**Background**

We rent collaborative robot arms to workshops for bolting and deburring. Each arm spends a few weeks at one bench, then returns knocked, oily and dusty. We need a white, seven-axis collaborative arm that one customer after another can set up quickly. Yearly need: 400.

**Goals**

- Carry 7 kg at the tool flange over the whole reach, and work with that flange 1,000 mm from the shoulder's centre.
- Repeat a position within ±0.05 mm.
- Turn at 80°/s or more at the first two axes and 100°/s at the others. The tool must turn ±300°.
- Feel a 30 N push at the flange, stop from full speed within 0.3 s, and hold the load if power fails.
- Weigh at most 29.4 kg, with controller and tool changer.
- Let our mechanics exchange a joint's drive within four hours, with hand tools.
- Cost about €10,000 to make.

**Constraints**

- The foot, without plugs, stands on a 300 × 260 mm bench plate with M8 threads drilled to your drawing.
- Supply: 48 V DC, 350 W on average, with peaks to 20 A. Our supply, network, signal and safety cords have M12 plugs.
- Tool flange: ISO 9409-1-50-4-M6. It must take our pneumatic tool changers: 50 mm body, 20 mm pilot, four M4 screws on a 32 mm circle, one 5 mm pin 15 mm from the centre.
- Power at the tool: 24 V, 1 A.
- IP54, in air up to 40 °C. No cable of the arm's own may hang outside it.
- Safety to ISO 10218-1.
- The maker has machining, sheet-metal, welding and assembly shops. It buys from foundries, forges, extruders, plastics, rubber and composites firms, printing bureaus, board assemblers and drive suppliers.

## Design

**What a stretched arm asks of its joints**

I start with reach, because it sets the torque. With links of 437.5, 412.5 and 275.5 mm the flange gets 1,125 mm from the shoulder's centre. At the 1,000 mm asked for, with the tool pointing straight out, the elbow is still bent by 63°, so the arm keeps its freedom to move in every direction there. The payload must hold over the whole reach, so I size for full stretch. There 7 kg alone asks 7 × 9.81 × 1.125 = 77 N m of axis 2. The arm's own weight brings that to an estimated 178 N m. The elbow needs about 83 N m and the wrist about 25 N m.

One drive size for all seven joints would be simplest to stock, but the large drive's gear, output bearing, motor and brake weigh 3.29 kg, against 1.75 and 1.04 kg for smaller ones. Using it everywhere adds 9.8 kg. Seven sizes would spoil the cost. I take three: large for axes 1 and 2, medium for 3 and 4, small for 5 to 7. The joints are 138, 110 and 94 mm across.

**Links that pass beside each other**

A fork would hold each pitch joint from both sides, but it needs a second leg and a second bearing at three joints. A crossed roller bearing carries tilting by itself, so I put the two links side by side, parting 8 to 19 mm from the arm's middle plane. Each pitch drive sits in a domed barrel, and the next link starts as a hub beside it. The price is width: 260 mm across the shoulder.

The six links are closed, bent hollows. Milling them from solid would mean halves with seams, and a steel die can't draw its core out of such a bend. At 400 arms a year and the cost aim, I choose A356 sand castings with cores, 3.8 mm walls and 2 mm of stock on the milled joints. The foot and column are cast the same way. They part on a plane tilted by 9°, and each is moulded round one core. Eight M6 screws at 10 kN hold them: 8 × 10 kN × 0.15 × 0.0755 m = 906 N m of friction, against axis 1's peak of 356 N m.

**Feeling a push through a gear**

Motor current is the cheapest way to sense contact. But at 70% gear efficiency the large joint loses 1.75 × 160 × 0.3 = 84 N m, which could hide a 75 N push at the flange. The brief asks for 30 N. So each joint gets a torque sensor after its gear: a 7075 ring with eight spokes and two separate gauge bridges. The spokes stand on edge, to give under torque and resist tilting.

Strain wave gears leave room for a hollow shaft. The ratio is 160:1. At 100:1 the large motor would give only 1.75 × 100 × 0.7 = 122 N m.

| Axis | Needs, N m | Motor through gear | Gear rated / repeated peak | Joint peak | Brake |
|---|---|---|---|---|---|
| 1 | 119, to stop | 196 | 178 / 484 | 356 | 368 |
| 2 | 178 | 196 | 178 / 484 | 356 | 368 |
| 3, 4 | 83 | 95 | 87 / 229 | 174 | 192 |
| 5, 6 | 25 | 52.6 | 52 / 120 | 104 | 80 |
| 7 | 7, with the load 100 mm off centre | 52.6 | 52 / 120 | 104 | 80 |

The motors turn at 2,400 and 3,200 rpm, which gives 90 and 120°/s. Axis 1's output bearing takes the full tilting moment. In a hard stop of axis 2 that is about 297 N m, which over its 80 mm roller pitch is a couple of 3.7 kN. At axis 3's joint the payload alone tilts with 59 N m, and at axis 5's with 33 N m. The bearings' moment ratings have to be confirmed when they are ordered. Radial screws fix each sensor's rim in the next link: 25 in a large joint, 13 in a medium and 17 in a small one. Their friction, estimated at 588, 240 and 148 N m, exceeds the peaks by at least 38%. With 17 screws the large joints would have only 12% in hand, and with 13 the small ones 9%, too little against slip beside people.

The brakes are closed by springs, so they hold without power. A 19-bit ring on each output tube reads the joint itself. One count is 0.013 mm at 1,125 mm.

**Inside a drive**

Gear housing, stator support and rear shield are turned from 6061, with pilots that keep gear and motor in line. The rotor shaft is 7075. The output tube is C45, because a seal's lip runs on its hardened and ground land. A 5052 plate takes heat from the drive board's power stage to the rear shield. Gears, frameless motors, bearings, brakes, encoders and seals are bought.

**Cables that turn with the arm**

Outside loops would snag, so the arm's power, bus and control cores run through the output tubes. At axes 1 to 6 they twist between two grommets. Axis 7 turns ±360°, so its leads pass a 12-circuit slip ring. The changer's air and signal lines stay outside in a wrapped bundle under three hook-and-loop straps, which comes off when a customer needs no changer. A 16 mm adapter joins the changer to the ISO flange.

**A foot that is also the cabinet**

A separate cabinet is one more thing to carry and lose. The controller and power boards therefore lie in the foot, on a 3 mm aluminium floor plate that also spreads the heat of two brake resistors. These burn 2 × 54.6² / 8.2 = 727 W while the arm brakes. Five M12 sockets and a brake release button sit on a recessed panel.

**Keeping workshop dirt out**

NBR bands close the joint gaps and hide the radial screws. PC-ABS covers with O-rings close the openings at barrels and hubs. They are moulded, because catches or screw seats and a white finish then come in one shot. Die-cut foam seals the floor plate and panel. Tool head, adapter and two red trim rings are turned from 6061.

**Assembly and exchange**

Each drive is built and wired on the bench as a cartridge. The column goes on the foot, drive 1 into the column, then the panel and floor plate close the foot. From there the arm grows outward: drive, sensor, next link, band; a hub gets its sensor and band on the bench. Harnesses are plugged under the covers, which go on after the tool head. To exchange a drive, everything beyond it comes off first, and the arm is calibrated afterwards.

**Check against the brief**

- 7 kg over the whole reach: to be tested. Axis 2 has no margin on its gear's rating, so at full stretch a 7 kg load with its centre beyond the flange exceeds it; 125 mm beyond, it also asks 83 + 7 × 9.81 × 0.125 = 92 N m of the elbow's gear, rated 87. The controller must therefore work out both torques from the load's mass and centre, entered with each tool, and refuse poses where weight alone takes either gear past its rating. That function isn't in the model yet. Such a load, and every 7 kg load on a changer is one, then doesn't get the full stretch. This stays open: either axis 2 and the elbow get stronger gears, or the buyer agrees to less reach, which I still have to ask.
- 1,000 mm reach: met, 1,125 mm.
- ±0.05 mm: to be tested. The flange also sags by an estimated 1.3 mm under full load, which the controller must allow for.
- Speeds: met by the windings and ratio, 90 and 120°/s. Lifting at full stretch and speed takes 178 × 1.57 / 0.7 = 400 W at axis 2, so it can't go on for long.
- Tool ±300°: the joint gives ±360°; to be tested with the air hoses on.
- 30 N push: to be tested.
- Stop in 0.3 s: to be tested. Axis 2 in 0.22 s asks about 119 + 178 = 297 N m of its 356.
- Holding without power: to be tested. The brakes have at least twice the estimated load.
- 29.4 kg: missed. I estimate 33.4 kg; the gears, output bearings, motors and brakes alone are 13.2 kg. Before release the castings, an estimated 9 kg, must lose 4.0 kg: magnesium saves only a third, 3 kg, so thinner walls have to be worked out with it, and both add sag or cost. If they fall short, the buyer has to say whether a heavier arm will do.
- Drive exchange in four hours: to be tested. Drives near the base take longest. Repairs inside a drive are harder, as the encoder rings' small set screws are cramped.
- €10,000: not costed; castings and bought units have to be priced before release. Sand castings, three drive sizes and one drive board for all joints serve it.
- Bench plate: met, about 259 × 228 mm, held by four M8 bolts.
- 48 V and 350 W on average: to be tested over a working cycle. The motor supply has a 20 A fuse, but that lets short peaks through, so the controller slows a move that would draw more than 20 A.
- M12 cords: met in size; the sockets' codings have to be confirmed against the cords.
- Tool changer: met. The adapter has a 20 mm pilot bore, four M4 threads on a 32 mm circle and a slot for the 5 mm pin, 15 mm from the centre.
- ISO flange: met in its diameters and screw circle; the pilot's 4 mm height is still to be checked against the standard.
- 24 V, 1 A at the tool: to be tested.
- IP54: to be tested.
- 40 °C: to be tested. I estimate 95 °C in the large winding in air of 45 °C.
- No cable of its own outside: met; the bundle outside belongs to the changer.
- ISO 10218-1: to be tested. Encoders, torque bridges and stop circuit each have two channels.
- White: met on the castings, covers and tool head. Bands and connector panel are dark, two rings are red and the adapter is bare.

The lighter castings due before release aren't in the model yet.

design.py (build123d, millimetres) builds the pieces and their assembly, and ends with product, the parts list, where each made piece names the folder of its shop programs. Part 1 of 4:

FILE: design.py
import functools
import math
from bisect import bisect
from itertools import accumulate, groupby
from types import SimpleNamespace as Sizes

from build123d import *


# ---------------------------------------------------------------- axes

SHOULDER_HEIGHT, UPPER_ARM_LENGTH, FOREARM_LENGTH, WRIST_LENGTH = 404, 437.5, 412.5, 275.5
POSE = (0, 20, 0, 100, 0, 58, 20)  # from the arm standing straight up
RANGES = (170, 120, 170, 120, 170, 120, 360)
SPEEDS = (90, 90, 120, 120, 120, 120, 120)

# ---------------------------------------------------------------- fasteners: ISO 4762 head, pitch, clearance hole, hex key
# Cap screws are class 12.9 and countersunk ones 10.9; they are set with medium thread locker, and those through a plastic cover with a dry nylon patch.

METRIC = {
    2: Sizes(head=3.8, pitch=0.4, clear=2.4, key=1.5),
    2.5: Sizes(head=4.5, pitch=0.45, clear=2.9, key=2),
    3: Sizes(head=5.5, pitch=0.5, clear=3.4, key=2.5),
    4: Sizes(head=7, pitch=0.7, clear=4.5, key=3),
    5: Sizes(head=8.5, pitch=0.8, clear=5.5, key=4),
    6: Sizes(head=10, pitch=1, clear=6.6, key=5),
    8: Sizes(head=13, pitch=1.25, clear=9, key=6),
}
SINK = 2.24  # ISO 10642 head, in diameters
SUNK = 0.2  # countersunk heads lie so far under a round face
DOWEL, DOWEL_LENGTH, DOWEL_FIT = 3, 8, 0.02
DOWEL_SLIP, DOWEL_TIGHT = DOWEL + DOWEL_FIT, DOWEL - DOWEL_FIT
SLIP, BOND, CENTRED = 0.04, 0.05, 0.01  # on the diameter: pilots, adhesive gaps, the pilots that centre a gear's three members
SEATED, SLIDING = 0.012, 0.012  # of a ball bearing's rings, the one that turns with the rotor is so tight and the other so loose
MILLED_SLIP, LINER_TIGHT = 0.12, 0.09  # pilots in milled bores, PTFE liners
LEAD = 0.5  # lead-in chamfers


def circle_of(pcd, count, m, length=0, first=0.0):
    """A screw circle: its diameter, thread, screw length and the angles of its screws."""
    return Sizes(pcd=pcd, m=m, length=length, angles=[first + 360 * k / count for k in range(count)])


# ---------------------------------------------------------------- drives, in three sizes
# A drive's z runs toward the link that it turns, from the end face of the link that holds it.
# The gears are high-torque sets with a hollow cam: outer sizes as the standard sets, larger screws in the flexspline.
# A motor's torque is what it gives for good in its shut link, without a fan; each is wound for its axis's full speed at that torque.
# Every screw circle carries the peak torque by friction, and each brake holds twice the weight of arm and payload without the gear's friction.

FLANGE_TOP, FLANGE_SEAT, PILOT_END = -4.5, -9.5, -20
LIP_START, LIP_WALL, LIP_RELIEF, BAND_THICK, BAND_GAP = 1, 3.5, 5, 2, 0.5
BAND_GRIP, BAND_STRETCH = 10, 0.012  # the land of a band's bore that grips, and by what share it is under size
BAND_SUNK, BAND_LIP, BAND_PRESS = 0.3, 1.4, 0.4  # a band's face under the skin; its lip's length as fitted, and how much longer it is moulded
RIM_SCREW_Z, RIM_GAP = 6.5, 36  # no screw stands nearer than this angle to a hub's neck
KEY_Z, KEY_DEPTH, KEY_ANGLE, KEY_PROUD, SLOT = 3.5, 5.5, 0, 3.2, 3.175  # a pin in the sensor's rim enters a slot in the link's lip, and lines the screw holes up
SKIRT, CLAMP_FLANGE, REAR_FLANGE = 3, 3, 1.5
SHIELD_PLUG, SHIELD_FLOOR, SHIELD_SCREW_Z = 8, 5.5, 3.25
SHIELD_DISH = 4  # the shield's floor, with the rear bearing, reaches so far in under the windings
BALL_WIDTH, BRAKE_LENGTH, ENCODER_LENGTH = 7, 12, 8
WAVE_SPRING = Sizes(free=2.4, fitted=1, newtons=60)  # behind the rear bearing; it preloads both bearings against the retaining ring
RETAINER = Sizes(thick=1, groove=1.1, depth=0.8, ledge=2, gap=8)  # the front bearing lies between this ring and a web, which take the gear's thrust both ways
FRONT_PLAY, WEB, COLLAR = 0.1, 1.5, 1  # the rotor can move no further than that play
ROTOR_LAND, WAIST_WALL = 2.5, 2.5  # the rotor is bonded on two lands of its shaft, with a waist between them
SEAL_TIGHT, SEAL_LIP, SEAL_GAP, SEAL_LEAD = 0.09, 0.3, 0.2, 0.75  # a shaft seal's case and lip, on the diameter; the room behind it; the lead-in of its shaft
DISC_PLAY, DISC_FLOAT, FLAT_DEPTH = 0.06, 0.4, 1.5  # the brake disc slides on two flats of the rotor shaft
SET_SCREW, SET_ANGLE, RING_SHOULDER = Sizes(m=2, length=4), 90, 0.8  # one screw holds each encoder ring against its shoulder
HEAT_PLATE, HEAT_PLATE_EDGE, HEAT_PAD, HEAT_PAD_Y = 2.28, 4, (40, 17, 3), 18.5  # the plate lies on the bridge's side of the drive, from so far beside the axis
PILLAR, PILLAR_SCREW, PILLAR_ANGLES = (7, 13), Sizes(m=3, length=20), (25, 65, 155)
BOARD, DRIVE_BOARD, DRIVE_BOARD_HOLE, NOTCH_WIDTH, NOTCH_ROOT = 1.6, 70, 14, 9, 28
POSTS = circle_of(62, 3, 3, 6)
SHIELD_SCREWS = circle_of(0, 4, 3, 8, 45)
LEAD_HOLE, LINER_WALL, LINER_FLARE, LINER_SLIT, LEAD_ANGLE, HARNESS_ANGLE, READER_ANGLE = 5.5, 0.5, 0.6, 0.5, 90, 180, 270
GROMMET, GROMMET_LIP, PHASE_PITCH = 16, 1.5, 3.5
READER_HOLE, READER_LEAD, READER_SCREW = 10, (0, -24), Sizes(m=2.5, length=10)  # the hole passes the read head's plug
DRIVE_PLUGS = dict(power_in=(-16.9, 16.7), bus_in=(-17, -18), control_in=(-26, -11), power_out=(23.5, 10), bus_out=(20, -13), control_out=(16.5, 17),
                   sensor=(-8.7, -23.5), motor=(0, 16), brake=(17.5, 24), encoder=(12, -24.5))
SLIP_RING = Sizes(d=10, length=22, nose=6)  # on axis 7
GEAR_CORD, GEAR_EFFICIENCY, OVERLOAD = 1, 0.7, 2  # the efficiency is that with both shaft seals; the drive boards limit the current to twice the rated
SPOKES, READER_SCREW_ANGLES, SENSOR_DOWEL_ANGLE = 8, (READER_ANGLE - 10, READER_ANGLE + 10), 45
SHORT_POST, SHORT_SCREW = 5, Sizes(m=3, length=5)
ANCHOR = Sizes(posts=circle_of(40, 2, 3, first=135), thick=1.52, ring=19, arm=6.4, eye=9, peg=4, peg_at=32)  # its arms pass between the sensor's screws


def drive(**sizes):
    """The sizes of one drive, with the diameters and stations that follow from them."""
    s = Sizes(**sizes)
    s.r, s.rated = s.skin / 2, min(int(s.motor_torque * s.ratio * GEAR_EFFICIENCY), s.gear_rated)
    s.lip = s.skin - 2 * BAND_THICK
    s.rim, s.rim_bore = s.lip - 2 * LIP_WALL, s.spline + 4
    s.counterbore, s.flange, s.pilot = s.skin - 5.6, s.skin - 6.4, s.spline + 6
    s.body, s.can = s.pilot - 0.4, s.stator + 5.6
    s.roller, s.register, s.cup_room = s.spline + 2, s.spline - 1, round(s.teeth + 3)
    s.nose, s.hub = s.sensor_screws.pcd + s.sensor_screws.m + 3, s.sensor_screws.pcd + s.sensor_screws.m + 8
    s.bore, s.sensor_bore, s.joint_ring = s.tube - 2.5, s.tube - 2, s.shaft_bore + 7
    s.clamp = s.cup_screws.pcd + METRIC[s.cup_screws.m].head + 1
    s.brake_seat, s.ring_seat, s.tube_seat = s.rear_ball[0] - 1, s.rear_ball[0] - 2, s.tube - RING_SHOULDER
    s.flats = s.brake_seat - 2 * FLAT_DEPTH
    s.lead_circle, s.reader_circle, s.winding_room = s.stator - 8, s.motor_ring + 9, s.stator - 2 * s.stack_rim + 2
    s.gear_seal = round((s.cup_room + s.gear_screws.pcd - METRIC[s.gear_screws.m].clear) / 2)
    s.flange_dowel_angle = 180 + 180 / len(s.flange_screws.angles)
    s.roller_top = s.seat + s.roller_width
    s.nose_top, s.plate_under = s.roller_top + 2.5, s.roller_top + 1.5
    s.sensor_top = s.plate_under + s.plate
    s.cup_face = s.seat - 1
    s.clamp_top = s.cup_face - s.boss_height
    s.spline_top = s.cup_face - s.cup
    s.spline_end = s.spline_top - s.spline_width
    s.shaft_top, s.seal_top = s.spline_end - 0.5, s.spline_end - 1
    s.ball_top = s.seal_top - s.rotor_seal[2] - SEAL_GAP - RETAINER.thick
    s.web_top = s.ball_top - BALL_WIDTH - FRONT_PLAY
    s.web_end, s.land_end = s.web_top - WEB, s.shaft_top - s.tube_seal[2] - 1
    s.pilot_end = max(PILOT_END, s.spline_top - SKIRT)
    s.anchor_top = s.sensor_top + SHORT_POST + ANCHOR.thick
    s.wall_end = s.spline_end - s.wall
    s.winding_top = s.wall_end - 1
    s.stack_top = s.winding_top - (s.winding - s.stack) / 2
    s.shield_top = s.winding_top - s.winding - 1.5
    s.shield_end = s.shield_top - SHIELD_PLUG - REAR_FLANGE
    s.floor_top, s.rear_boss = s.shield_top + SHIELD_DISH, min(s.rear_ball[1] + 5, s.rotor - 1)
    s.boss_top, s.rear_ball_top = s.floor_top + 3, s.floor_top + 3.5
    s.disc_start = s.rear_ball_top - BALL_WIDTH - 0.5
    s.brake_top = s.floor_top - SHIELD_FLOOR
    s.brake_end = s.brake_top - BRAKE_LENGTH
    s.shaft_end, s.tube_end = s.brake_end - 4, s.brake_end - ENCODER_LENGTH
    s.posts_on_brake = s.brake > POSTS.pcd
    s.joint_ring_top, s.heat_plate_top = s.shaft_end - 0.7, s.shield_end - PILLAR[1]
    s.post_foot, s.post = (s.brake_end, 14) if s.posts_on_brake else (s.shield_end, 18)
    s.board_top = s.post_foot - s.post
    return s


LARGE = drive(
    name="Large", skin=138, seat=-5, wall=12.5, plate=12, spoke=5, tube=25, shaft_bore=27, rim_m=4, rim_screw=10, rim_step=12,
    gear=32, ratio=160, gear_rated=178, gear_peak=484, spline=110, spline_width=14, teeth=81.28, cup=23.8, boss=52, boss_height=6, boss_bore=26,
    roller_width=19, roller_pitch=80, front_ball=(50, 65), rear_ball=(40, 52), tube_ball=(37, 7), rotor_seal=(55, 65, 5), tube_seal=(25, 32, 4),
    stator=100, stack=22, winding=34, air=75, rotor=62, stack_rim=2.5, slots=24, poles=28, motor_torque=1.75, amps=11.8, rpm=2400,
    brake=76, brake_torque=2.3, motor_ring=53, pillar_circle=84,
    gear_screws=circle_of(100, 12, 5, 60), cup_screws=circle_of(40, 8, 8, 20), sensor_screws=circle_of(62, 8, 6, 18, 22.5),
    flange_screws=circle_of(124, 12, 4, 12), wave_screws=circle_of(43, 4, 3, 20), brake_screws=circle_of(69, 3, 3, 16, 60),
    grams=dict(outer_ring=605, inner_ring=700, spline=445, flexspline=160, wave=248, stack=374, windings=288, rotor=205, brake=234, brake_disc=31))
MEDIUM = drive(
    name="Medium", skin=110, seat=9, wall=11, plate=10, spoke=4, tube=17, shaft_bore=22, rim_m=4, rim_screw=8, rim_step=24,
    gear=25, ratio=160, gear_rated=87, gear_peak=229, spline=85, spline_width=10, teeth=63.5, cup=21.8, boss=40, boss_height=4.5, boss_bore=20,
    roller_width=15.5, roller_pitch=60, front_ball=(45, 58), rear_ball=(30, 42), tube_ball=(26, 5), rotor_seal=(50, 58, 4), tube_seal=(17, 25, 3),
    stator=85, stack=17, winding=28, air=63, rotor=51, stack_rim=2.2, slots=18, poles=20, motor_torque=0.85, amps=7.5, rpm=3200,
    brake=67, brake_torque=1.2, motor_ring=44, pillar_circle=77,
    gear_screws=circle_of(75, 12, 4, 50), cup_screws=circle_of(30, 8, 6, 16), sensor_screws=circle_of(45, 8, 5, 16, 22.5),
    flange_screws=circle_of(97, 12, 3, 10), wave_screws=circle_of(38, 4, 2.5, 16), brake_screws=circle_of(57, 3, 3, 16, 60),
    grams=dict(outer_ring=305, inner_ring=330, spline=190, flexspline=75, wave=118, stack=214, windings=184, rotor=125, brake=189, brake_disc=22))
SMALL = drive(
    name="Small", skin=94, seat=2, wall=9.5, plate=8, spoke=3, tube=15, shaft_bore=17, rim_m=3, rim_screw=8, rim_step=18,
    gear=20, ratio=160, gear_rated=52, gear_peak=120, spline=70, spline_width=7.5, teeth=50.8, cup=21.3, boss=32, boss_height=4, boss_bore=16,
    roller_width=14, roller_pitch=50, front_ball=(35, 47), rear_ball=(25, 37), tube_ball=(24, 5), rotor_seal=(40, 47, 4), tube_seal=(15, 21, 3),
    stator=70, stack=15, winding=25, air=51, rotor=40, stack_rim=2, slots=18, poles=20, motor_torque=0.47, amps=4.2, rpm=3200,
    brake=52, brake_torque=0.5, motor_ring=38, pillar_circle=63,
    gear_screws=circle_of(62, 12, 3, 45), cup_screws=circle_of(24, 8, 5, 14), sensor_screws=circle_of(37, 8, 4, 12, 22.5),
    flange_screws=circle_of(82, 8, 3, 10), wave_screws=circle_of(30, 4, 2.5, 12), brake_screws=circle_of(45, 3, 3, 16, 60),
    grams=dict(outer_ring=185, inner_ring=215, spline=100, flexspline=42, wave=68, stack=132, windings=108, rotor=77, brake=102, brake_disc=14))
DRIVES = (LARGE, LARGE, MEDIUM, MEDIUM, SMALL, SMALL, SMALL)
BANDS = (27, 12, 12, 12, 12, 12, 22)  # width of the dark band at each axis
TRIM_WIDTH, TRIM_THICK = 8, 1.2  # the red rings at axes 1 and 7
TRIM_JOINT, TRIM_JOINT_ANGLE = 2.4, 90  # the wrist's ring is open at one place

# ---------------------------------------------------------------- links
# A link's origin is where its two axes cross: z is the roll axis and x the pitch axis. Links 1, 3 and 5 end in a domed barrel that holds
# a pitch drive; links 2, 4 and 6 start with a crowned hub and hold a roll drive.
# end, face: the roll and the pitch joint's plane; tip: the far side of barrel or hub; cover: the diameter of the cover there.
# limb: rows (z, x0, x1, half width) of the tube and its neck; guides: (x, z) on the inner and on the outer side, where sections cross the link.

WALL, STOCK = 3.8, 2
SEAT_RING, SOCKET_LEDGE, HUB_PAD, DOME_PAD = 22, 4, 9, 10.5
COVER_WALL, COVER_SKIRT, COVER_CORD, RING_DEPTH, SKIRT_PLAY = 2.5, 1.4, 1.5, 1.8, 0.2
GLAND_DEPTH, GLAND_LEAD, GLAND_ANGLE = 2.8, 1, 18  # the step for a cover's O-ring and its lead-in to ISO 3601-2; the ring goes in greased
COVER_COLLAR = 0.6  # enters the lead-in and shuts the O-ring's groove
GATE_FLAT, GATE_DRAFT = 0.4, 1  # a flat on each cover's rim keeps the gate's vestige clear of the link
CATCH = Sizes(root=3.4, depth=9.2, hook=0.5, width=9, spread=0.55)  # a dome's four sprung catches
PRY, PRY_DEPTH, PRY_REACH = 6.35, 1, 1.4  # notch for a blade under a dome's rim
MARK, MARK_DEPTH = 5, 1  # blind holes for the calibration fixture
ZERO_ANGLES, ZERO_BEFORE, ZERO_BEYOND = (90, 280, 90, 240, 270, 90, 270), 14, 6  # a pair of them across each joint's band is in line at that axis's zero
SHOULDER = Sizes(
    axis=1, end=198 - SHOULDER_HEIGHT, face=12, tip=-139, dome=57, crown=None, blend=40, cover=100, mark=None,
    limb=[(-150, -69, 69, 69), (-119, -71, 69, 69), (-90, -88, 0, 50), (-50, -104, -15, 56), (0, -114, -15, 56)],
    guides=[(69, -160, -69, -165), (55, -115, -71, -135), (20, -96, -80, -105), (0, -84, -108, -62), (-2, -77, -139, -5), (1, -72, -115, 55), (7, -69, -50, 69)])
UPPER_ARM = Sizes(
    axis=2, end=267, face=SHOULDER.face, tip=121, dome=None, crown=300, blend=16, cover=96, mark=None,
    limb=[(0, 50, 129, 55), (73, 31, 110, 54), (132, -54, 65, 55), (164, -55, 55, 55)],
    guides=[(17, 69, 60, -69), (22, 70, 110, -62), (25, 72, 121, 0), (23, 76, 112, 62), (-5, 96, 90, 102), (-45, 132, 64, 140), (-55, 180, 55, 180)])
ELBOW = Sizes(
    axis=3, end=UPPER_ARM.end - UPPER_ARM_LENGTH, face=8, tip=-118, dome=46, crown=None, blend=40, cover=84, mark=None,
    limb=[(-138, -55, 55, 55), (-112, -58, 55, 55), (-72, -65, 2, 45), (0, -74, -6, 43)],
    guides=[(55, -135, -57, -135), (42, -102, -61, -108), (14, -80, -65, -82), (1, -67, -85, -55), (-1, -61, -118, -5), (1, -57, -100, 45), (5, -55, -45, 55)])
REAR_FOREARM = Sizes(
    axis=4, end=207, face=ELBOW.face, tip=103, dome=None, crown=300, blend=16, cover=78, mark=None,
    limb=[(0, 50, 111, 43), (60, 27, 104, 45), (99, -47, 66, 47), (140, -47, 47, 47)],
    guides=[(12, 55, 50, -55), (17, 56, 95, -50), (20, 58, 103, 0), (18, 62, 97, 55), (-8, 77, 82, 85), (-40, 104, 62, 112), (-47, 150, 47, 150)])
FRONT_FOREARM = Sizes(
    axis=5, end=REAR_FOREARM.end - FOREARM_LENGTH, face=19, tip=-114, dome=41, crown=None, blend=36, cover=79, mark=(0, -168, 90),
    limb=[(-170, -47, 47, 47), (-100, -47, 47, 47), (-58, -80, 10, 36), (0, -90, 4, 36)],
    guides=[(47, -130, -47, -135), (40, -95, -52, -105), (20, -70, -68, -78), (9, -58, -90, -48), (8, -52, -114, -3), (11, -48, -98, 40), (16, -47, -40, 47)])
WRIST = Sizes(
    axis=6, end=203, face=FRONT_FOREARM.face, tip=87, dome=None, crown=400, blend=16, cover=66, mark=(64, 0, 90),
    limb=[(0, 42, 95, 37), (52, 38, 83, 37), (86, -46, 54, 47), (122, -47, 47, 47)],
    guides=[(23, 47, 50, -47), (27, 47, 80, -42), (30, 47, 87, 0), (28, 50, 80, 48), (-3, 68, 66, 75), (-40, 90, 52, 100), (-47, 135, 47, 135)])
LINKS = (SHOULDER, UPPER_ARM, ELBOW, REAR_FOREARM, FRONT_FOREARM, WRIST)
COVER_SCREWS = circle_of(0, 3, 3, 8, 60)

# ---------------------------------------------------------------- base

COLUMN_TOP, FLARE_TOP, FLARE_RADIUS = SHOULDER_HEIGHT + SHOULDER.end, 182, 400
SEAM_HEIGHT, SEAM_TILT = 55, 9  # the column stands on the foot in a plane that rises toward the box
SEAM_LAND, SEAM_GAP = 175, 1  # the column bears inside that diameter; outside it the seam is an open line
BOX_END, BOX_HEIGHT, BOX_HALF, BOX_CORNER, BOX_BLEND, BOX_DRAFT = 148, 70, 71, 8, 40, 2
RAIL_HEIGHT = 10
RAIL = [(-104, 62), (-76, 97), (-30, 113), (30, 111), (100, 104)]
BOLTS, BOLT_M, BOLT_LENGTH, SPOT_FACE = [(x, side * y) for x, y in ((-65, 81), (84, 93)) for side in (1, -1)], 8, 20, 16
BOLT_SEAT = RAIL_HEIGHT - 0.5
BENCH_PINS, BENCH_PIN = [(55, side * 99) for side in (1, -1)], 6  # H7 holes for the bench's two dowels
FOOT_WALL, DECK, END_WALL, THROAT, THROAT_X, SPIGOT = 5, 8, 18, 136, -3, 3
COLUMN_SCREWS, COLUMN_FLANGE = circle_of(151, 8, 6, 25, 22.5), 17  # tightened to 10 kN each, 2.6 times what axis 1's peak torque needs
COLUMN_PAD, COLUMN_GRIP, COLUMN_WASHER = 17, DECK + 4, (6.4, 12, 1.6)  # a faced pad under the deck and a hardened ISO 7089 washer for each
SEAM_RING = Sizes(bore=164, cord=2, depth=1.6, width=2.7)
FOAM, FOAM_FITTED, SPACER = 3, 2, 8  # the gaskets as cut and as squeezed, and the spacers that stop the bottom plate there
SHEET, PLATE_SEAT, PLATE_PLAY, LEDGE, PLATE_BOSS, PLATE_SCREW = 3.04, 5.5, 0.8, 6.5, 16, Sizes(m=4, length=12)
PLATE_SCREWS = [(-94, 0), (10, 94), (10, -94), (108, 60), (108, -60)]
PANEL, PANEL_Z, PANEL_SEAT, WINDOW, PANEL_CORNER = (122, 52), 35, BOX_END - 7, (104, 40), 6
PANEL_SCREWS, PANEL_SCREW = [(y, z) for y in (-56.5, 56.5) for z in (-21.5, 21.5)], Sizes(m=3, length=8)
GASKET_STEP, GASKET_WIDTH = 3.5, 3.1  # round the window
SOCKETS = dict(power=(-40, 8), io=(-20, -8), lan1=(0, 8), safety=(20, -8), lan2=(40, 8))
SOCKET = Sizes(mate=12, thread=16, pitch=1.5, flange=20, face=4, deep=9, tail=15)  # a rubber ring under the flange seals it
SOCKET_HOLE, PLUG_LENGTH = 16.2, 38
BUTTON, RELEASE_BUTTON = Sizes(thread=10, pitch=0.75, flange=12.5, face=2, cap=7.5, tail=11), (-43, -11)
STANDOFF, STANDOFF_HEIGHT, STANDOFF_THREAD = 4.2, 12, 5
RESISTOR = Sizes(at=[(12, 66), (-34, 66)], size=(20.7, 15.8, 4.8), hole=5.3, legs=12, pitch=10.2, ohms=8.2, stud=Sizes(m=3, length=12))  # TO-247, in parallel
THERMAL_SWITCH = Sizes(at=(-24, 82), size=(15.2, 10.2, 4.5), hole=2.8, legs=12, pitch=5.1, opens=80)  # TO-220, beside the resistors
CONTROLLER = Sizes(size=(110, 100), x=-15, plugs=dict(lan1=(46, 0), lan2=(46, 32), link=(46, -24), watch=(14, -43), bus_out=(-2, -14)))
POWER = Sizes(size=(66, 90), x=79, plugs=dict(power=(22, -30), io=(27, -12), safety=(27, 8), release=(27, 22), link=(-27, -24), watch=(-27, 1), power_out=(-24, 19),
                                              resistor=(-17, 39), control_out=(15, 39), thermal=(-27.5, 30)))
BOARD_INSET, BOARD_HOLE, BOARD_SCREW = 4.5, 3.2, Sizes(m=3, length=6)

# ---------------------------------------------------------------- tool head and tool changer; z runs from link 6's end face

FLANGE_FACE = WRIST_LENGTH - WRIST.end
HEAD_END, HEAD_EDGE, HEAD_FLOOR = FLANGE_FACE - 4, 6, FLANGE_FACE - 14
# tool flange to ISO 9409-1-50-4-M6
TOOL_PILOT, TOOL_RECESS, TOOL_RECESS_DEPTH, TOOL_DOWEL, TOOL_SCREWS = 63, 31.5, 6, 6, circle_of(50, 4, 6, 12, 45)
TOOL_SOCKET = Sizes(z=52, angle=90, seat=SMALL.r - 3, pocket=(19, 15), mate=8, thread=10, pitch=0.75, flange=13, face=3, deep=7, tail=12)
TOOL_BOARD, TOOL_BOARD_FLAT, TOOL_POSTS = 58, 17, circle_of(48, 3, 3, 6, 30)
TOOL_PLUGS = dict(control_in=(-11, 3), bus_in=(-9, -7), socket=(6, 11), button=(-12, -17))
GUIDE_BUTTON = Sizes(z=42, angle=270, seat=SMALL.r - 2, pocket=(15, 15))  # held down to lead the arm by hand
ADAPTER, ADAPTER_HEIGHT, ADAPTER_RECESS, ADAPTER_FLOOR = 74, 16, 3, 5.5
CHANGER, CHANGER_HEIGHT, CHANGER_PILOT, CHANGER_RECESS = 50, 16, 20, 3
CHANGER_SCREWS, CHANGER_SEAT, CHANGER_DOWEL = circle_of(32, 4, 4, 16), 10, Sizes(pcd=30, angle=45, d=5, length=12)
PIN_SLOT = Sizes(travel=1, depth=5.3, pin=5)  # at each face of the adapter a pilot centres, and one dowel in a radial slot only sets the angle
CHANGER_PORTS, CHANGER_MODULE_ANGLE, ELBOW_AXIS, ELBOW_REACH = (140, 205), 70, 12, 18.5

# ---------------------------------------------------------------- cables

PLUG, BEND = 5, 3  # where a cable ends over its board; bend radius, in cable diameters
# The 48 V and motor plugs are angled and stand 17 high; domes and walls stay more than 2 clear of them. A plug is drawn as its cable's last bend
POWER_CABLE, BUS_CABLE, SIGNAL_CABLE, LEAD_WIRE, THIN_WIRE, LANE = 4, 3, 2.4, 2, 1.6, 3.2
PAIR = (-1, 1)  # a button's two wires, beside its axis
# Through a joint each cable is a bunch of loose, fine-stranded PTFE cores without a jacket, which twist round each other between two grommets:
# one in the drive board, one in the anchor on the torque sensor's hub. From the anchor to the next plug each bunch lies still, in a braided sleeve that isn't drawn
# lane, notch: its place in the output tube and in the next board's notch; plug: where it ends over the board
HARNESS = dict(power=Sizes(d=POWER_CABLE, finish="red plastic", lane=(0, LANE), notch=(-35.5, 1.5), plug=2),
               bus=Sizes(d=BUS_CABLE, finish="green plastic", lane=(0, -LANE), notch=(-33.5, -2.3), plug=PLUG),
               control=Sizes(d=SIGNAL_CABLE, finish="yellow plastic", lane=(LANE, 0), notch=(-31.5, 2.8), plug=PLUG))
SENSOR_LANE, GAUGE_SOCKET, GAUGE_PLUG = (-LANE, 0), (7, 4, 6), (-16, 0)
COUPLING = Sizes(size=(12, 16, 24), at=28, back=3.2, rise=13.6, foot=8, barb=0.25, nose=1.3)  # its cables lie so far from its back, and so high over the anchor
CONDUIT, HOSE, STRAP_WIDTH, STRAP_THICK = 17, 4, 11, 1.5
WRAP = Sizes(core=14.5, band=9, pitch=16, finish="#dcd8d4 plastic")  # the conduit's spiral wrap
# a strap's link, its plane there, and where and how the conduit passes under it
STRAPS = dict(
    shoulder=Sizes(axis=1, place=Pos(-33, 0, -107) * Rot(0, -27, 0), angle=230, heading=(0.08, -0.32, 0.94)),
    upper_arm=Sizes(axis=2, place=Pos(0, 0, 259), angle=293, heading=(0, 0, 1)),
    forearm=Sizes(axis=4, place=Pos(0, 0, 198), angle=296, heading=(0.25, 0.12, 0.96)))


# ---------------------------------------------------------------- modelling helpers


def broken(corners):
    """(radius, z) along a half section given as (diameter, z) or (diameter, z, chamfer)."""
    points, out = [Vector(c[0] / 2, c[1]) for c in corners], []
    for k, corner in enumerate(corners):
        here, beside = points[k], (points[k - 1], points[(k + 1) % len(points)])
        out += [here + (p - here).normalized() * corner[2] for p in beside] if len(corner) > 2 else [here]
    return [(p.X, p.Y) for p in out]


def section(corners):
    """That half section as a face on XZ, to revolve about Z."""
    return Face(Wire.make_polygon([(r, 0, z) for r, z in broken(corners)]))


def ring_section(bore, outside, z0, z1, edge=0):
    broke = (edge,) if edge else ()
    return section([(bore, z0, *broke), (outside, z0, *broke), (outside, z1, *broke), (bore, z1, *broke)])


def spun(corners):
    return Solid.revolve(section(corners), 360, Axis.Z)


def polar(pcd, angle):
    return pcd / 2 * math.cos(math.radians(angle)), pcd / 2 * math.sin(math.radians(angle))


def spots(circle):
    return [polar(circle.pcd, a) for a in circle.angles]


def from_above(points, z):
    """Places whose z points out of a face that looks up: holes and screws run toward their -z."""
    return [Pos(x, y, z) for x, y in points]


def from_below(points, z):
    return [Pos(x, y, z) * Rot(180, 0, 0) for x, y in points]


def from_around(d, z, angles):
    return [Rot(0, 0, a) * Pos(d / 2, 0, z) * Rot(0, 90, 0) for a in angles]


def point_of(d):
    """Length of a 118 degree drill point."""
    return d / 2 / math.tan(math.radians(59))


def tap_depths(m, engaged):
    """Thread and drill depth of a blind hole for a screw that enters so far."""
    pitch = METRIC[m].pitch
    thread = math.ceil((engaged + 1.5 * pitch) * 5) / 5
    return thread, math.ceil((thread + 1.5 * pitch + 0.05) * 5) / 5


def tapped(m, engaged):
    core, (thread, drill) = m - METRIC[m].pitch, tap_depths(m, engaged)
    return spun([(0, 0), (m, 0), (m, -thread), (core, -thread), (core, -drill), (0, -drill - point_of(core))])


def drilled(d, depth, above=0):
    return spun([(0, above), (d, above), (d, -depth), (0, -depth)])


def reamed(d, depth):
    """A blind dowel hole, with the drilled end that the reamer leaves."""
    return spun([(0, 0), (d, 0), (d, -depth), (d - 0.2, -depth), (d - 0.2, -depth - 0.6), (0, -depth - 0.6 - point_of(d - 0.2))])


def countersunk(m, depth, above=1.0):
    """For an ISO 10642 screw whose head's face lies at z = 0; the cone runs out above it."""
    head, clear = SINK * m, METRIC[m].clear
    return spun([(0, above), (head + 2 * above, above), (clear, (clear - head) / 2), (clear, -depth), (0, -depth)])


def cut(tool, places):
    """Subtracts a copy of the tool at each place from the part that is being built."""
    add([place * tool for place in places], mode=Mode.SUBTRACT)


def thread_at(place, m, start, end, male=False, pitch=None):
    return {"male": male, "d": m, "pitch": pitch or METRIC[m].pitch, "from": list((place * Pos(0, 0, -start)).position), "to": list((place * Pos(0, 0, -end)).position)}


def threads_at(places, m, depth):
    return [thread_at(place, m, 0, depth) for place in places]


# ---------------------------------------------------------------- the links' skin


def faired(rows, span):
    """A smooth line through rows, by their first size: the corners between them are rounded over about the span."""
    first, last = rows[0][0] - 2 * span, rows[-1][0] + 2 * span
    keys, table = [row[0] for row in rows], []
    for at in range(first, last + 1):
        k = min(max(bisect(keys, at), 1), len(rows) - 1)
        t = min(max((at - keys[k - 1]) / (keys[k] - keys[k - 1]), 0), 1)
        table.append([a + (b - a) * t for a, b in zip(rows[k - 1][1:], rows[k][1:])])
    for _ in range(3):
        padded = table[:1] * (span // 2) + table + table[-1:] * (span // 2)
        table = [[sum(column) / span for column in zip(*padded[k:k + span])] for k in range(len(table))]

    def row_at(at):
        k, t = divmod(min(max(at - first, 0), last - first - 1), 1)
        return [a + (b - a) * t for a, b in zip(table[int(k)], table[int(k) + 1])]

    return row_at


def blended(a, b, width):
    """Distance to two bodies that are joined with a blend of that width."""
    return min(a, b) - max(width - abs(a - b), 0) ** 3 / (6 * width ** 2)


def eased(t):
    t = min(max(t, 0), 1)
    return t * t * (3 - 2 * t)


def sizes_of(link):
    """The drive sizes at the link's roll end and at its pitch end."""
    near, far = DRIVES[link.axis - 1], DRIVES[link.axis]
    return (far, near) if link.crown else (near, far)


@functools.cache
def form(axis):
    """How far a point lies outside the link: its limb blended into its barrel or hub. The blend runs out toward the band and the cover."""
    link = LINKS[axis - 1]
    limb_at, r, side = faired(link.limb, 21), sizes_of(link)[1].r, 1 if link.crown else -1

    def outside(x, y, z):
        x0, x1, half = limb_at(z)
        limb = (math.hypot((2 * x - x0 - x1) / (x1 - x0), y / half) - 1) * math.sqrt((x1 - x0) / 2 * half)
        limb, radius = -blended(-limb, side * z - 10, 20), math.hypot(y, z)
        width = 3 + (link.blend - 3) * eased(side * (x - link.face) / 30)
        if link.crown:
            return -blended(-blended(radius - r, limb, width), link.tip - x - min(radius, 2 * r) ** 2 / (2 * link.crown), 30)
        barrel = math.hypot(max(link.tip + link.dome - x, 0) * r / link.dome, radius) - r
        return blended(barrel, limb, 3 + (width - 3) * eased((x - link.tip) / 45))

    return outside


def on_skin(link, start, way):
    """Where a line from a point inside the link leaves it."""
    outside, near = form(link.axis), 0
    along = lambda s: [p + s * w for p, w in zip(start, way)]
    while outside(*along(near + 1.5)) < 0:
        near += 1.5
    far = near + 1.5
    for _ in range(16):
        near, far = (mid, far) if outside(*along(mid := (near + far) / 2)) < 0 else (near, mid)
    return Vector(*along(near))


def normal_at(link, p):
    outside = form(link.axis)
    return Vector(*(outside(*(p + step)) - outside(*(p - step)) for step in (Vector(0.5, 0, 0), Vector(0, 0.5, 0), Vector(0, 0, 0.5)))).normalized()


@functools.cache
def half_sections(axis, count=56, around=20):
    """Points of the half sections, which fan round the inside of the link's bend from one joint to the other."""
    link = LINKS[axis - 1]
    roll, pitch = sizes_of(link)
    start, stop = LIP_START - STOCK, STOCK
    if link.crown:
        rows = [(link.face + start, pitch.r, link.face + start, -pitch.r), *link.guides, (-roll.r, link.end + stop, roll.r, link.end + stop)]
    else:
        rows = [(roll.r, link.end + start, -roll.r, link.end + start), *link.guides, (link.face + stop, -pitch.r, link.face + stop, pitch.r)]
    run_on = lambda a, b: [2 * p - q for p, q in zip(a, b)]
    guide = faired([(20 * k - 20, *row) for k, row in enumerate([run_on(*rows[:2]), *rows, run_on(*rows[:-3:-1])])], 11)
    fine = [guide(k / 4) for k in range(80 * (len(rows) - 1) + 1)]
    run = [0, *accumulate(1.2 + math.dist(a[:2], b[:2]) + math.dist(a[2:], b[2:]) for a, b in zip(fine, fine[1:]))]
    sections = []
    for s in (run[-1] * i / (count - 1) for i in range(count)):
        k = min(bisect(run, s), len(run) - 1) - 1
        xa, za, xb, zb = guide((k + (s - run[k]) / (run[k + 1] - run[k])) / 4)
        turns = [math.pi * j / around for j in range(around + 1)]
        ways = [Vector((xa - xb) / 2 * math.cos(t), 0.9 * pitch.r * math.sin(t), (za - zb) / 2 * math.cos(t)).normalized() for t in turns]
        sections.append([on_skin(link, ((xa + xb) / 2, 0, (za + zb) / 2), tuple(way)) for way in ways])
    return sections


@functools.cache
def skin(axis, wall=0):
    """The link's outer body, lofted through its sections, with stock at both ends; with a wall, the room inside it."""
    sections, wires = half_sections(axis), []
    for points in sections:
        if wall and points in (sections[0], sections[-1]):
            points = [p - (p - (points[0] + points[-1]) / 2).normalized() * wall for p in points]
        elif wall:
            points = [p - normal_at(LINKS[axis - 1], p) * wall for p in points]
        square = [Vector(0, (8 * points[1].Y - points[2].Y) / 6, 0), Vector(0, (points[-3].Y - 8 * points[-2].Y) / 6, 0)]
        wires.append(Wire([Edge.make_spline(points, square, parameters=list(range(len(points))), scale=False)]))
    half = Shell.make_loft(wires).face()
    ends = [Face(Wire([wire.edge(), wire.edge().mirror(Plane.XZ)])) for wire in (wires[0], wires[-1])]
    return Solid(Shell([half, half.mirror(Plane.XZ), *ends]))


def roll_place(link):
    return Pos(0, 0, link.end)


def pitch_place(link):
    return Location(Plane((link.face, 0, 0), x_dir=(0, 0, 1), z_dir=(1, 0, 0)))


def joint_places(link):
    """Where the link sits on the drive before it, and where it holds the next."""
    return (pitch_place(link), roll_place(link)) if link.crown else (roll_place(link), pitch_place(link))


def crest(link, r):
    """How far the end of the barrel or hub stands from the link's middle plane, at that radius."""
    side = 1 if link.crown else -1
    return abs(on_skin(link, (link.tip - side * 40, 0, -side * r), (side, 0, 0)).X)


def cover_of(link):
    """The cover's seat: its place (z points out of the link), its O-ring's bore, and the opening. A dome's opening passes the drive board."""
    side, rim = (1, 3) if link.crown else (-1, 2)
    seat = round(2 * (crest(link, link.cover / 2) - rim)) / 2
    ring, pad = (link.cover - 20, HUB_PAD) if link.crown else (link.cover - 8, DOME_PAD)
    opening = ring + 0.7
    return Sizes(place=Location(Plane((side * seat, 0, 0), x_dir=(0, 0, 1), z_dir=(side, 0, 0))), seat=seat, pad=pad, ring=ring, opening=opening, recess=link.cover + 0.5,
                 gland=opening + 2, mouth=opening + 2 + 2 * GLAND_LEAD * math.tan(math.radians(GLAND_ANGLE)),
                 screws=Sizes(**{**vars(COVER_SCREWS), "pcd": link.cover - 9}), pry=(PRY_REACH - (link.cover + PRY) / 2, 0))


# ---------------------------------------------------------------- what the castings have at their joints


def seat_ring(s):
    """Cast ring that takes a drive's flange and its screws."""
    inner, wall, outer = s.pilot - 2 * STOCK, s.skin - 2 * WALL, s.skin + 2
    end = -SEAT_RING - 0.7 * (wall - inner)
    return spun([(inner, STOCK + 1), (outer, STOCK + 1), (outer, end), (wall - 1, end), (inner, -SEAT_RING)])


def socket_ring(s):
    """Cast ring that slides over a torque sensor."""
    inner, wall, outer, ledge = s.rim - 2 * STOCK, s.skin - 2 * WALL, s.skin + 2, s.sensor_top + SOCKET_LEDGE
    end = ledge + 0.7 * (wall - inner)
    return spun([(inner, -STOCK), (outer, -STOCK), (outer, end), (wall - 1, end), (inner, ledge)])


def cover_pad(link):
    pad = cover_of(link).pad
    return spun([(0, 30), (link.cover + 38, 30), (link.cover + 38, 19 - pad), (link.cover, -pad), (0, -pad)])


def flange_engaged(s):
    return s.flange_screws.length - (FLANGE_TOP - FLANGE_SEAT)


def machine_seat(s, at, trim=False):
    """Bore, counterbore, screw circle and dowel hole for a drive, and the step for a red ring."""
    over = s.skin + 4
    outer = [(over, -TRIM_WIDTH), (s.skin - 2 * TRIM_THICK, -TRIM_WIDTH), (s.skin - 2 * TRIM_THICK, 0)] if trim else [(over, 0)]
    bore = [(s.counterbore, 0), (s.counterbore, FLANGE_SEAT), (s.pilot, FLANGE_SEAT, LEAD), (s.pilot, -SEAT_RING - 4), (0, -SEAT_RING - 4)]
    cut(spun([(0, STOCK + 1), (over, STOCK + 1), *outer, *bore]), [at])
    cut(tapped(s.flange_screws.m, flange_engaged(s)), [at * p for p in from_above(spots(s.flange_screws), FLANGE_SEAT)])
    cut(reamed(DOWEL_TIGHT, DOWEL_LENGTH / 2), [at * Pos(*polar(s.flange_screws.pcd, s.flange_dowel_angle), FLANGE_SEAT)])


def rim_angles(s):
    return range(KEY_ANGLE + RIM_GAP, KEY_ANGLE + 361 - RIM_GAP, s.rim_step)


def rim_screws(s):
    return from_around(s.lip - 2 * SUNK, RIM_SCREW_Z, rim_angles(s))


def key_slot(s):
    """Open notch in a lip, for the pin in the sensor's rim."""
    return Rot(0, 0, KEY_ANGLE) * Solid.make_box(LIP_WALL + 2, SLOT, KEY_DEPTH, Plane((s.rim / 2 - 1, -SLOT / 2, 0)))


def machine_socket(s, at, band):
    """Bore for a torque sensor, the lip that carries the band, and the radial screw holes under it."""
    over = s.lip + 2 * LIP_RELIEF
    cut(spun([(0, -STOCK), (over, -STOCK), (over, band), (s.lip, band), (s.lip, LIP_START), (s.rim, LIP_START, LEAD), (s.rim, s.sensor_top), (0, s.sensor_top)]), [at])
    cut(countersunk(s.rim_m, LIP_WALL + 1), [at * p for p in rim_screws(s)])
    cut(key_slot(s), [at])


def cover_screws(link):
    """Heads of a hub cover's screws, in the cover's frame."""
    cover = cover_of(link)
    return from_above(spots(cover.screws), round(crest(link, cover.screws.pcd / 2 + SINK * cover.screws.m / 2) - cover.seat - 0.1, 1))


def cover_engaged(link):
    return COVER_SCREWS.length - cover_screws(link)[0].position.Z


def mark():
    return spun([(0, 1), (MARK, 1), (MARK, -MARK_DEPTH), (0, -MARK_DEPTH - point_of(MARK))])


def zero_mark(axis, turned):
    """In the drive's frame: the mark on the link that the axis turns, or on the one that holds its drive."""
    return from_around(DRIVES[axis - 1].skin, BANDS[axis - 1] + ZERO_BEYOND if turned else -ZERO_BEFORE, [ZERO_ANGLES[axis - 1]])[0]


def mark_places(link):
    socket, seat = joint_places(link)
    rays = [((place * Pos(0, 0, -20)).position, place.z_axis.direction) for place in (socket * zero_mark(link.axis, True), seat * zero_mark(link.axis + 1, False))]
    if link.mark:
        x, z, angle = link.mark
        rays.append((Vector(x, 0, z), Vector(0, math.sin(math.radians(angle)), -math.cos(math.radians(angle)))))
    return [Location(Plane(on_skin(link, tuple(start), tuple(way)), z_dir=way)) for start, way in rays]


@functools.cache
def link_room(axis):
    """What the sand core leaves hollow."""
    link = LINKS[axis - 1]
    (socket, seat), cover = joint_places(link), cover_of(link)
    with BuildPart() as room:
        add(skin(axis, WALL))
        cut(socket_ring(DRIVES[axis - 1]), [socket])
        cut(seat_ring(DRIVES[axis]), [seat])
        cut(cover_pad(link), [cover.place])
    return room.part


@functools.cache
def make_link(axis):
    link = LINKS[axis - 1]
    (socket, seat), cover = joint_places(link), cover_of(link)
    with BuildPart() as casting:
        add(skin(axis))
        add(link_room(axis), mode=Mode.SUBTRACT)
        machine_socket(DRIVES[axis - 1], socket, BANDS[axis - 1])
        machine_seat(DRIVES[axis], seat, trim=link is WRIST)
        ramp = cover.pad + 1 - CATCH.depth  # milled from behind, for a dome's catches
        behind = [(cover.opening, -cover.pad - 1)] if link.crown else [(cover.opening, -CATCH.depth), (cover.opening + 2 * ramp, -cover.pad - 1)]
        cut(spun([(0, 30), (cover.recess, 30), (cover.recess, 0), (cover.mouth, 0), (cover.gland, -GLAND_LEAD), (cover.gland, -GLAND_DEPTH), (cover.opening, -GLAND_DEPTH),
                  *behind, (0, -cover.pad - 1)]), [cover.place])
        if link.crown:
            cut(tapped(cover.screws.m, cover_engaged(link)), [cover.place * p for p in from_above(spots(cover.screws), 0)])
        else:
            cut(drilled(PRY, PRY_DEPTH, 10), [cover.place * Pos(*cover.pry)])
        cut(mark(), mark_places(link))
    return casting.part


def cover_outline(link, inset, radius):
    """Points of the cover's crown from the axis out to that radius, or of a face that lies so far under it."""
    seat, points = cover_of(link).seat, []
    for r in (radius * k / 8 for k in range(9)):
        slope = (crest(link, r + 0.5) - crest(link, abs(r - 0.5))) if r else 0
        points.append(Vector(r, 0, crest(link, r) - seat - inset * math.hypot(1, slope)))
    return points


def cover_skirt(link):
    """(radius, z) round the skirt from the collar inward. A dome's catches hook behind the opening with a ramp of 45 degrees, so they let go again."""
    r = cover_of(link).opening / 2 - SKIRT_PLAY
    if link.crown:
        return [(r, -COVER_COLLAR), (r - 0.05, -3.5), (r - 0.6, -5), (r - COVER_SKIRT, -5)]
    tip, crown = r + SKIRT_PLAY + CATCH.hook, -CATCH.depth - CATCH.hook
    return [(r, -COVER_COLLAR), (r, SKIRT_PLAY - CATCH.depth), (tip, crown), (tip, crown - 0.3), (r - 0.3, crown - 2.5), (r - 1.2, crown - 2.5)]

def between_catches(link):
    """What is left out of a dome's skirt. Its edge leads into the O-ring."""
    d = cover_of(link).opening - 2 * SKIRT_PLAY
    with BuildPart(mode=Mode.PRIVATE) as gaps:
        revolve(section([(0, -CATCH.root), (d - 1, -CATCH.root), (d + 0.2, 0.9 - CATCH.root), (d + 4, 0.9 - CATCH.root), (d + 4, -15), (0, -15)]), Axis.Z)
        with BuildSketch(Plane.XZ):
            with Locations([(side * CATCH.spread * d / 2, -8) for side in (-1, 1)]):
                Trapezoid(CATCH.width + 1, 16, 85, rotation=180)
        extrude(amount=d, both=True, mode=Mode.SUBTRACT)
    return gaps.part


@functools.cache
def make_cover(axis):
    link, skirt = LINKS[axis - 1], cover_skirt(LINKS[axis - 1])
    outer = cover_outline(link, 0, link.cover / 2 - 0.04)
    inner = cover_outline(link, COVER_WALL, skirt[-1][0] - 0.4)
    collar = cover_of(link).gland / 2 - 2 * SKIRT_PLAY
    with BuildPart() as cover:
        with BuildSketch(Plane.XZ) as half:
            with BuildLine():
                for points in (outer, inner):
                    Spline([(p.X, p.Z) for p in points])
                Polyline((outer[-1].X, outer[-1].Z), (link.cover / 2, 0), (collar, 0), (collar - 0.05, -COVER_COLLAR), *skirt, (inner[-1].X, inner[-1].Z))
                Line((0, inner[0].Z), (0, outer[0].Z))
            make_face()
            for root, radius in (((inner[-1].X, inner[-1].Z), 1), ((collar, 0), 0.4), (skirt[0], 0.4)):
                fillet(half.vertices().sort_by_distance(root)[0], radius)
        revolve(axis=Axis.Z)
        split(bisect_by=Plane(Pos(link.cover / 2 - GATE_FLAT, 0, 0) * Rot(0, 90 - GATE_DRAFT, 0)), keep=Keep.BOTTOM)
        if link.crown:
            head, clear = SINK * COVER_SCREWS.m + 0.1, METRIC[COVER_SCREWS.m].clear
            cut(spun([(0, 3), (head + 0.2, 3), (head, 0.05), (clear, (clear - head) / 2 + 0.05), (clear, -5), (0, -5)]), cover_screws(link))
        else:
            add(between_catches(link), mode=Mode.SUBTRACT)
    return cover.part


def band_corners(axis):
    s, width = DRIVES[axis - 1], BANDS[axis - 1]
    face, bore, land = s.skin - 2 * BAND_SUNK, round(s.lip * (1 - BAND_STRETCH), 1), width - BAND_GRIP
    sleeve = [(s.lip + 0.1, land - 1.5), (s.lip + 0.1, BAND_THICK)] if land > BAND_THICK else []
    return [(s.lip - 1, -BAND_PRESS), (s.lip + 1.4, -BAND_PRESS), (face, LIP_START), (face, width, 0.4), (bore, width), (bore, land), *sleeve, (face - 1.9, BAND_LIP)]


@functools.cache
def make_band(axis):
    """Rubber ring that is stretched over a joint's screws; its greased lip runs on the other link's end face. Bore and lip are drawn as moulded."""
    with BuildPart() as band:
        revolve(section(band_corners(axis)), Axis.Z)
    return band.part


def trim_corners(s):
    bore = s.skin - 2 * TRIM_THICK + BOND
    return [(bore, 0), (s.skin, 0), (s.skin, -TRIM_WIDTH, 0.2), (bore, -TRIM_WIDTH, 0.3)]


def trim_joint(s):
    return from_around(s.skin, -TRIM_WIDTH / 2, [TRIM_JOINT_ANGLE])[0]


def make_trim_ring(s):
    with BuildPart() as ring:
        revolve(section(trim_corners(s)), Axis.Z)
        if s is SMALL:
            with Locations(trim_joint(s)):
                Box(TRIM_WIDTH + 2, TRIM_JOINT, 4 * TRIM_THICK, mode=Mode.SUBTRACT)
    return ring.part


# ---------------------------------------------------------------- base

SEAM = Pos(0, 0, SEAM_HEIGHT) * Rot(0, -SEAM_TILT, 0) * Pos(THROAT_X, 0, 0)
PANEL_PLACE = Location(Plane((PANEL_SEAT, 0, PANEL_Z), x_dir=(0, 1, 0), z_dir=(1, 0, 0)))


def flare(z):
    """Radius of the base at that height: an arc, which ends in a skirt as high as the rails."""
    return LARGE.r + FLARE_RADIUS - math.sqrt(FLARE_RADIUS ** 2 - (FLARE_TOP - max(z, RAIL_HEIGHT)) ** 2) + max(RAIL_HEIGHT - z, 0) * math.tan(math.radians(BOX_DRAFT))


def foot_outline(z, wall=0.0, end_wall=0.0):
    """The foot's plan at that height: the flare, blended into the connector box."""
    lean = (BOX_HEIGHT - z) * math.tan(math.radians(BOX_DRAFT))
    r, half, end, blend = flare(z) - wall, BOX_HALF + lean - wall, BOX_END + lean - end_wall, BOX_BLEND + wall
    centre = Vector(math.sqrt((r + blend) ** 2 - (half + blend) ** 2), half + blend)
    leave = centre.normalized() * r
    with BuildSketch(Plane.XY.offset(z), mode=Mode.PRIVATE) as plan:
        with BuildLine():
            ThreePointArc(leave, (-r, 0), (leave.X, -leave.Y))
            for side in (-1, 1):
                RadiusArc((leave.X, side * leave.Y), (centre.X, side * half), -side * blend)
                Line((centre.X, side * half), (end - BOX_CORNER, side * half))
                RadiusArc((end - BOX_CORNER, side * half), (end, side * (half - BOX_CORNER)), side * BOX_CORNER)
            Line((end, BOX_CORNER - half), (end, half - BOX_CORNER))
        make_face()
    return plan.sketch.face()


def rail_outline(inset, z):
    with BuildSketch(Plane.XY.offset(z), mode=Mode.PRIVATE) as plan:
        with BuildLine():
            edge = [(RAIL[0][0] + 2 * inset, RAIL[0][1]), *((x - math.copysign(inset, x), y - inset) for x, y in RAIL[1:])]
            Spline(edge)
            Polyline(edge[-1], (edge[-1][0], BOX_HALF - 10), (edge[0][0] + 30, edge[0][1] - 20), edge[0])
        make_face()
    return plan.sketch.face()


def beyond_seam(offset, side=1):
    """All that lies above the plane so far over the seam, or below it."""
    return SEAM * Pos(0, 0, offset) * Solid.make_cylinder(300, 200, Plane.XY if side > 0 else -Plane.XY)


@functools.cache
def foot_body(stock=0):
    """The foot's outside; with stock, as it is cast."""
    with BuildPart() as body:
        loft([foot_outline(z) for z in (RAIL_HEIGHT, 30, 50, BOX_HEIGHT)])
        fillet(body.edges().group_by(Axis.Z)[-1], 4)
        loft([foot_outline(z) for z in (-stock, RAIL_HEIGHT)])
        rail = loft([rail_outline(-0.15 * stock, -stock), rail_outline(0.4, RAIL_HEIGHT)], mode=Mode.PRIVATE)
        add([rail, rail.mirror(Plane.XZ)])
        add(beyond_seam(stock), mode=Mode.SUBTRACT)
    return body.part


def boss(d, z):
    """A drafted boss inside the foot, which runs into the wall along its x."""
    with BuildPart(mode=Mode.PRIVATE) as lug:
        for rise, width in ((0, d), (BOX_HEIGHT, d + 5)):
            with BuildSketch(Plane((d / 2, 0, z + rise))):
                SlotCenterToCenter(d, width)
        loft()
    return lug.part


@functools.cache
def plate_recess(inset=0.0):
    """Plan of the recess for the bottom plate, or of a line so far inside it, on z = 0."""
    with BuildSketch(mode=Mode.PRIVATE) as plan:
        add(foot_outline(0, FOOT_WALL + inset, END_WALL + inset))
        with Locations(BOLTS[:2]):
            Circle(SPOT_FACE / 2 + FOOT_WALL + inset, mode=Mode.SUBTRACT)
        fillet(plan.vertices().filter_by(lambda v: v.X < 0), BOX_CORNER)
    return plan.sketch.face()


def column_screws(z):
    return [SEAM * place for place in from_above(spots(COLUMN_SCREWS), z)]


def column_engaged():
    return COLUMN_SCREWS.length - COLUMN_GRIP - COLUMN_WASHER[2]


@functools.cache
def foot_room(stock=0):
    """The hollow under the deck, with a pad for each column screw, and the opening through the ledge that the bottom plate seals on."""
    bolt_boss, plate_boss = boss(SPOT_FACE + 8, -STOCK - 2), boss(PLATE_BOSS, PLATE_SEAT - stock)
    with BuildPart() as room:
        loft([foot_outline(z, FOOT_WALL, END_WALL) for z in (RAIL_HEIGHT, 30, 50, BOX_HEIGHT - FOOT_WALL)])
        add(beyond_seam(-DECK), mode=Mode.SUBTRACT)
        cut(spun([(0, 1 - DECK), (COLUMN_PAD + 1, 1 - DECK), (COLUMN_PAD, -COLUMN_GRIP), (COLUMN_PAD - 0.4, -COLUMN_GRIP - STOCK), (0, -COLUMN_GRIP - STOCK)]), column_screws(0))
        cut(bolt_boss, [Pos(x, y) * Rot(0, 0, math.degrees(math.atan2(y, x))) for x, y in BOLTS[:2]])
        extrude(plate_recess(LEDGE), RAIL_HEIGHT, dir=(0, 0, 1))
        cut(plate_boss, [Pos(x, y) * Rot(0, 0, math.copysign(90, y) if y else 180) for x, y in PLATE_SCREWS])
        extrude(Pos(0, 0, PLATE_SEAT - stock) * plate_recess(), PLATE_SEAT - stock + STOCK + 1, dir=(0, 0, -1))
    return room.part


def plate_engaged():
    return PLATE_SCREW.length - SHEET - FOAM_FITTED


def round_window(beyond):
    """Length, height and corner radius of a line so far outside the window."""
    return WINDOW[0] + 2 * beyond, WINDOW[1] + 2 * beyond, PANEL_CORNER + beyond


@functools.cache
def make_foot():
    with BuildPart() as foot:
        add(foot_body())
        add(foot_room(), mode=Mode.SUBTRACT)
        cut(spun([(0, 1), (THROAT + 2 * LEAD + 2, 1), (THROAT, -LEAD), (THROAT, -COLUMN_GRIP - 1), (0, -COLUMN_GRIP - 1)]), [SEAM])
        cut(drilled(COLUMN_PAD + 1, STOCK + 1), column_screws(-COLUMN_GRIP))
        cut(drilled(METRIC[COLUMN_SCREWS.m].clear, COLUMN_GRIP), column_screws(0))
        cut(reamed(DOWEL_TIGHT, DOWEL_LENGTH / 2), [SEAM * Pos(COLUMN_SCREWS.pcd / 2, 0, 0)])
        cut(drilled(SPOT_FACE, 0, BOX_HEIGHT), from_above(BOLTS, BOLT_SEAT))
        cut(drilled(METRIC[BOLT_M].clear, RAIL_HEIGHT), from_above(BOLTS, RAIL_HEIGHT))
        cut(reamed(BENCH_PIN, BENCH_PIN), from_below(BENCH_PINS, 0))
        cut(tapped(PLATE_SCREW.m, plate_engaged()), from_below(PLATE_SCREWS, PLATE_SEAT))
        with BuildSketch(Plane(PANEL_PLACE)):  # the panel lies deep, under a hood
            RectangleRounded(PANEL[0] + 1, PANEL[1] + 1, PANEL_CORNER)
        extrude(amount=15, mode=Mode.SUBTRACT)
        for beyond, depth in ((GASKET_STEP, FOAM_FITTED), (0, PANEL_SEAT - BOX_END + END_WALL + 0.5)):
            with BuildSketch(Plane(PANEL_PLACE)):
                RectangleRounded(*round_window(beyond))
            extrude(amount=-depth, mode=Mode.SUBTRACT)
        cut(tapped(PANEL_SCREW.m, PANEL_SCREW.length - SHEET), [PANEL_PLACE * p for p in from_above(PANEL_SCREWS, 0)])
    return foot.part


def column_section(wall, top):
    low = SEAM_HEIGHT - 25
    with BuildSketch(Plane.XZ, mode=Mode.PRIVATE) as half:
        with BuildLine():
            RadiusArc((flare(low) - wall, low), (LARGE.r - wall, FLARE_TOP), FLARE_RADIUS)
            Polyline((LARGE.r - wall, FLARE_TOP), (LARGE.r - wall, top), (0, top), (0, low), (flare(low) - wall, low))
        make_face()
    return half.sketch.face()


@functools.cache
def column_room():
    bore = THROAT - 8
    with BuildPart() as room:
        revolve(column_section(WALL, COLUMN_TOP + STOCK), Axis.Z)
        cut(seat_ring(LARGE), [Pos(0, 0, COLUMN_TOP)])
        cut(spun([(bore, -60), (260, -60), (260, COLUMN_FLANGE + 10), (bore + 40, COLUMN_FLANGE + 5), (bore + 6, COLUMN_FLANGE), (bore, COLUMN_FLANGE - 3)]), [SEAM * Rot(0, 0, 90)])
    return room.part


@functools.cache
def make_column():
    with BuildPart() as column:
        revolve(column_section(0, COLUMN_TOP + STOCK), Axis.Z)
        add(column_room(), mode=Mode.SUBTRACT)
        cut(spun([(0, -SPIGOT), (THROAT - MILLED_SLIP, -SPIGOT, LEAD), (THROAT - MILLED_SLIP, 0), (SEAM_LAND, 0), (SEAM_LAND, SEAM_GAP), (260, SEAM_GAP),
                  (260, -60), (0, -60)]), [SEAM * Rot(0, 0, 90)])
        groove = SEAM_RING.bore + SEAM_RING.cord
        cut(Solid.revolve(ring_section(groove - SEAM_RING.width, groove + SEAM_RING.width, -1, SEAM_RING.depth), 360, Axis.Z), [SEAM])
        cut(tapped(COLUMN_SCREWS.m, column_engaged()), [SEAM * p for p in from_below(spots(COLUMN_SCREWS), 0)])
        cut(reamed(DOWEL_SLIP, DOWEL_LENGTH / 2 + 1), [SEAM * from_below([(COLUMN_SCREWS.pcd / 2, 0)], 0)[0]])
        machine_seat(LARGE, Pos(0, 0, COLUMN_TOP), trim=True)
        cut(mark(), [Pos(0, 0, COLUMN_TOP) * zero_mark(1, False)])
    return column.part


def board_holes(board):
    return [(sx * (board.size[0] / 2 - BOARD_INSET), sy * (board.size[1] / 2 - BOARD_INSET)) for sx in (-1, 1) for sy in (-1, 1)]


BASE_POSTS = [(board.x + x, y) for board in (CONTROLLER, POWER) for x, y in board_holes(board)]
STUDS = [*RESISTOR.at, THERMAL_SWITCH.at]
PLATE_Z = PLATE_SEAT - FOAM_FITTED - SHEET
BASE_BOARD_Z = PLATE_Z + STANDOFF_HEIGHT


def make_bottom_plate():
    """Closes the foot, carries both boards and spreads the brake resistors' heat"""
    with BuildPart() as plate:
        extrude(plate_recess(PLATE_PLAY), SHEET, dir=(0, 0, 1))
        cut(countersunk(PLATE_SCREW.m, SHEET), from_below(PLATE_SCREWS, 0))
        cut(drilled(STANDOFF, SHEET), from_above(BASE_POSTS, SHEET))
        cut(drilled(RESISTOR.stud.m, SHEET), from_above(STUDS, SHEET))
    return plate.part


def make_plate_gasket():
    """It passes on both sides of each screw"""
    with BuildPart() as gasket:
        with BuildSketch():
            add(plate_recess(PLATE_PLAY))
            add(plate_recess(LEDGE), mode=Mode.SUBTRACT)
            with Locations(PLATE_SCREWS):
                Circle(SPACER / 2 + 3.3)
                Circle(SPACER / 2, mode=Mode.SUBTRACT)
        extrude(amount=FOAM)
    return gasket.part


def make_panel_gasket():
    """Self-adhesive"""
    with BuildPart() as gasket:
        with BuildSketch():
            RectangleRounded(*round_window(GASKET_WIDTH))
            RectangleRounded(*round_window(0), mode=Mode.SUBTRACT)
        extrude(amount=FOAM)
    return gasket.part


def make_panel():
    with BuildPart() as panel:
        with BuildSketch():
            RectangleRounded(*PANEL, PANEL_CORNER)
            with Locations(*SOCKETS.values()):
                Circle(SOCKET_HOLE / 2, mode=Mode.SUBTRACT)
            with Locations(PANEL_SCREWS):
                Circle(METRIC[PANEL_SCREW.m].clear / 2, mode=Mode.SUBTRACT)
        extrude(amount=SHEET)
        cut(drilled(BUTTON.thread, SHEET), from_above([RELEASE_BUTTON], SHEET))
    return panel.part


def base_board(board):
    with BuildPart() as bare:
        with BuildSketch():
            RectangleRounded(*board.size, 3)
            with Locations(board_holes(board)):
                Circle(BOARD_HOLE / 2, mode=Mode.SUBTRACT)
        extrude(amount=BOARD)
    return bare.part


def make_controller_board():
    return base_board(CONTROLLER)


def make_power_board():
    return base_board(POWER)
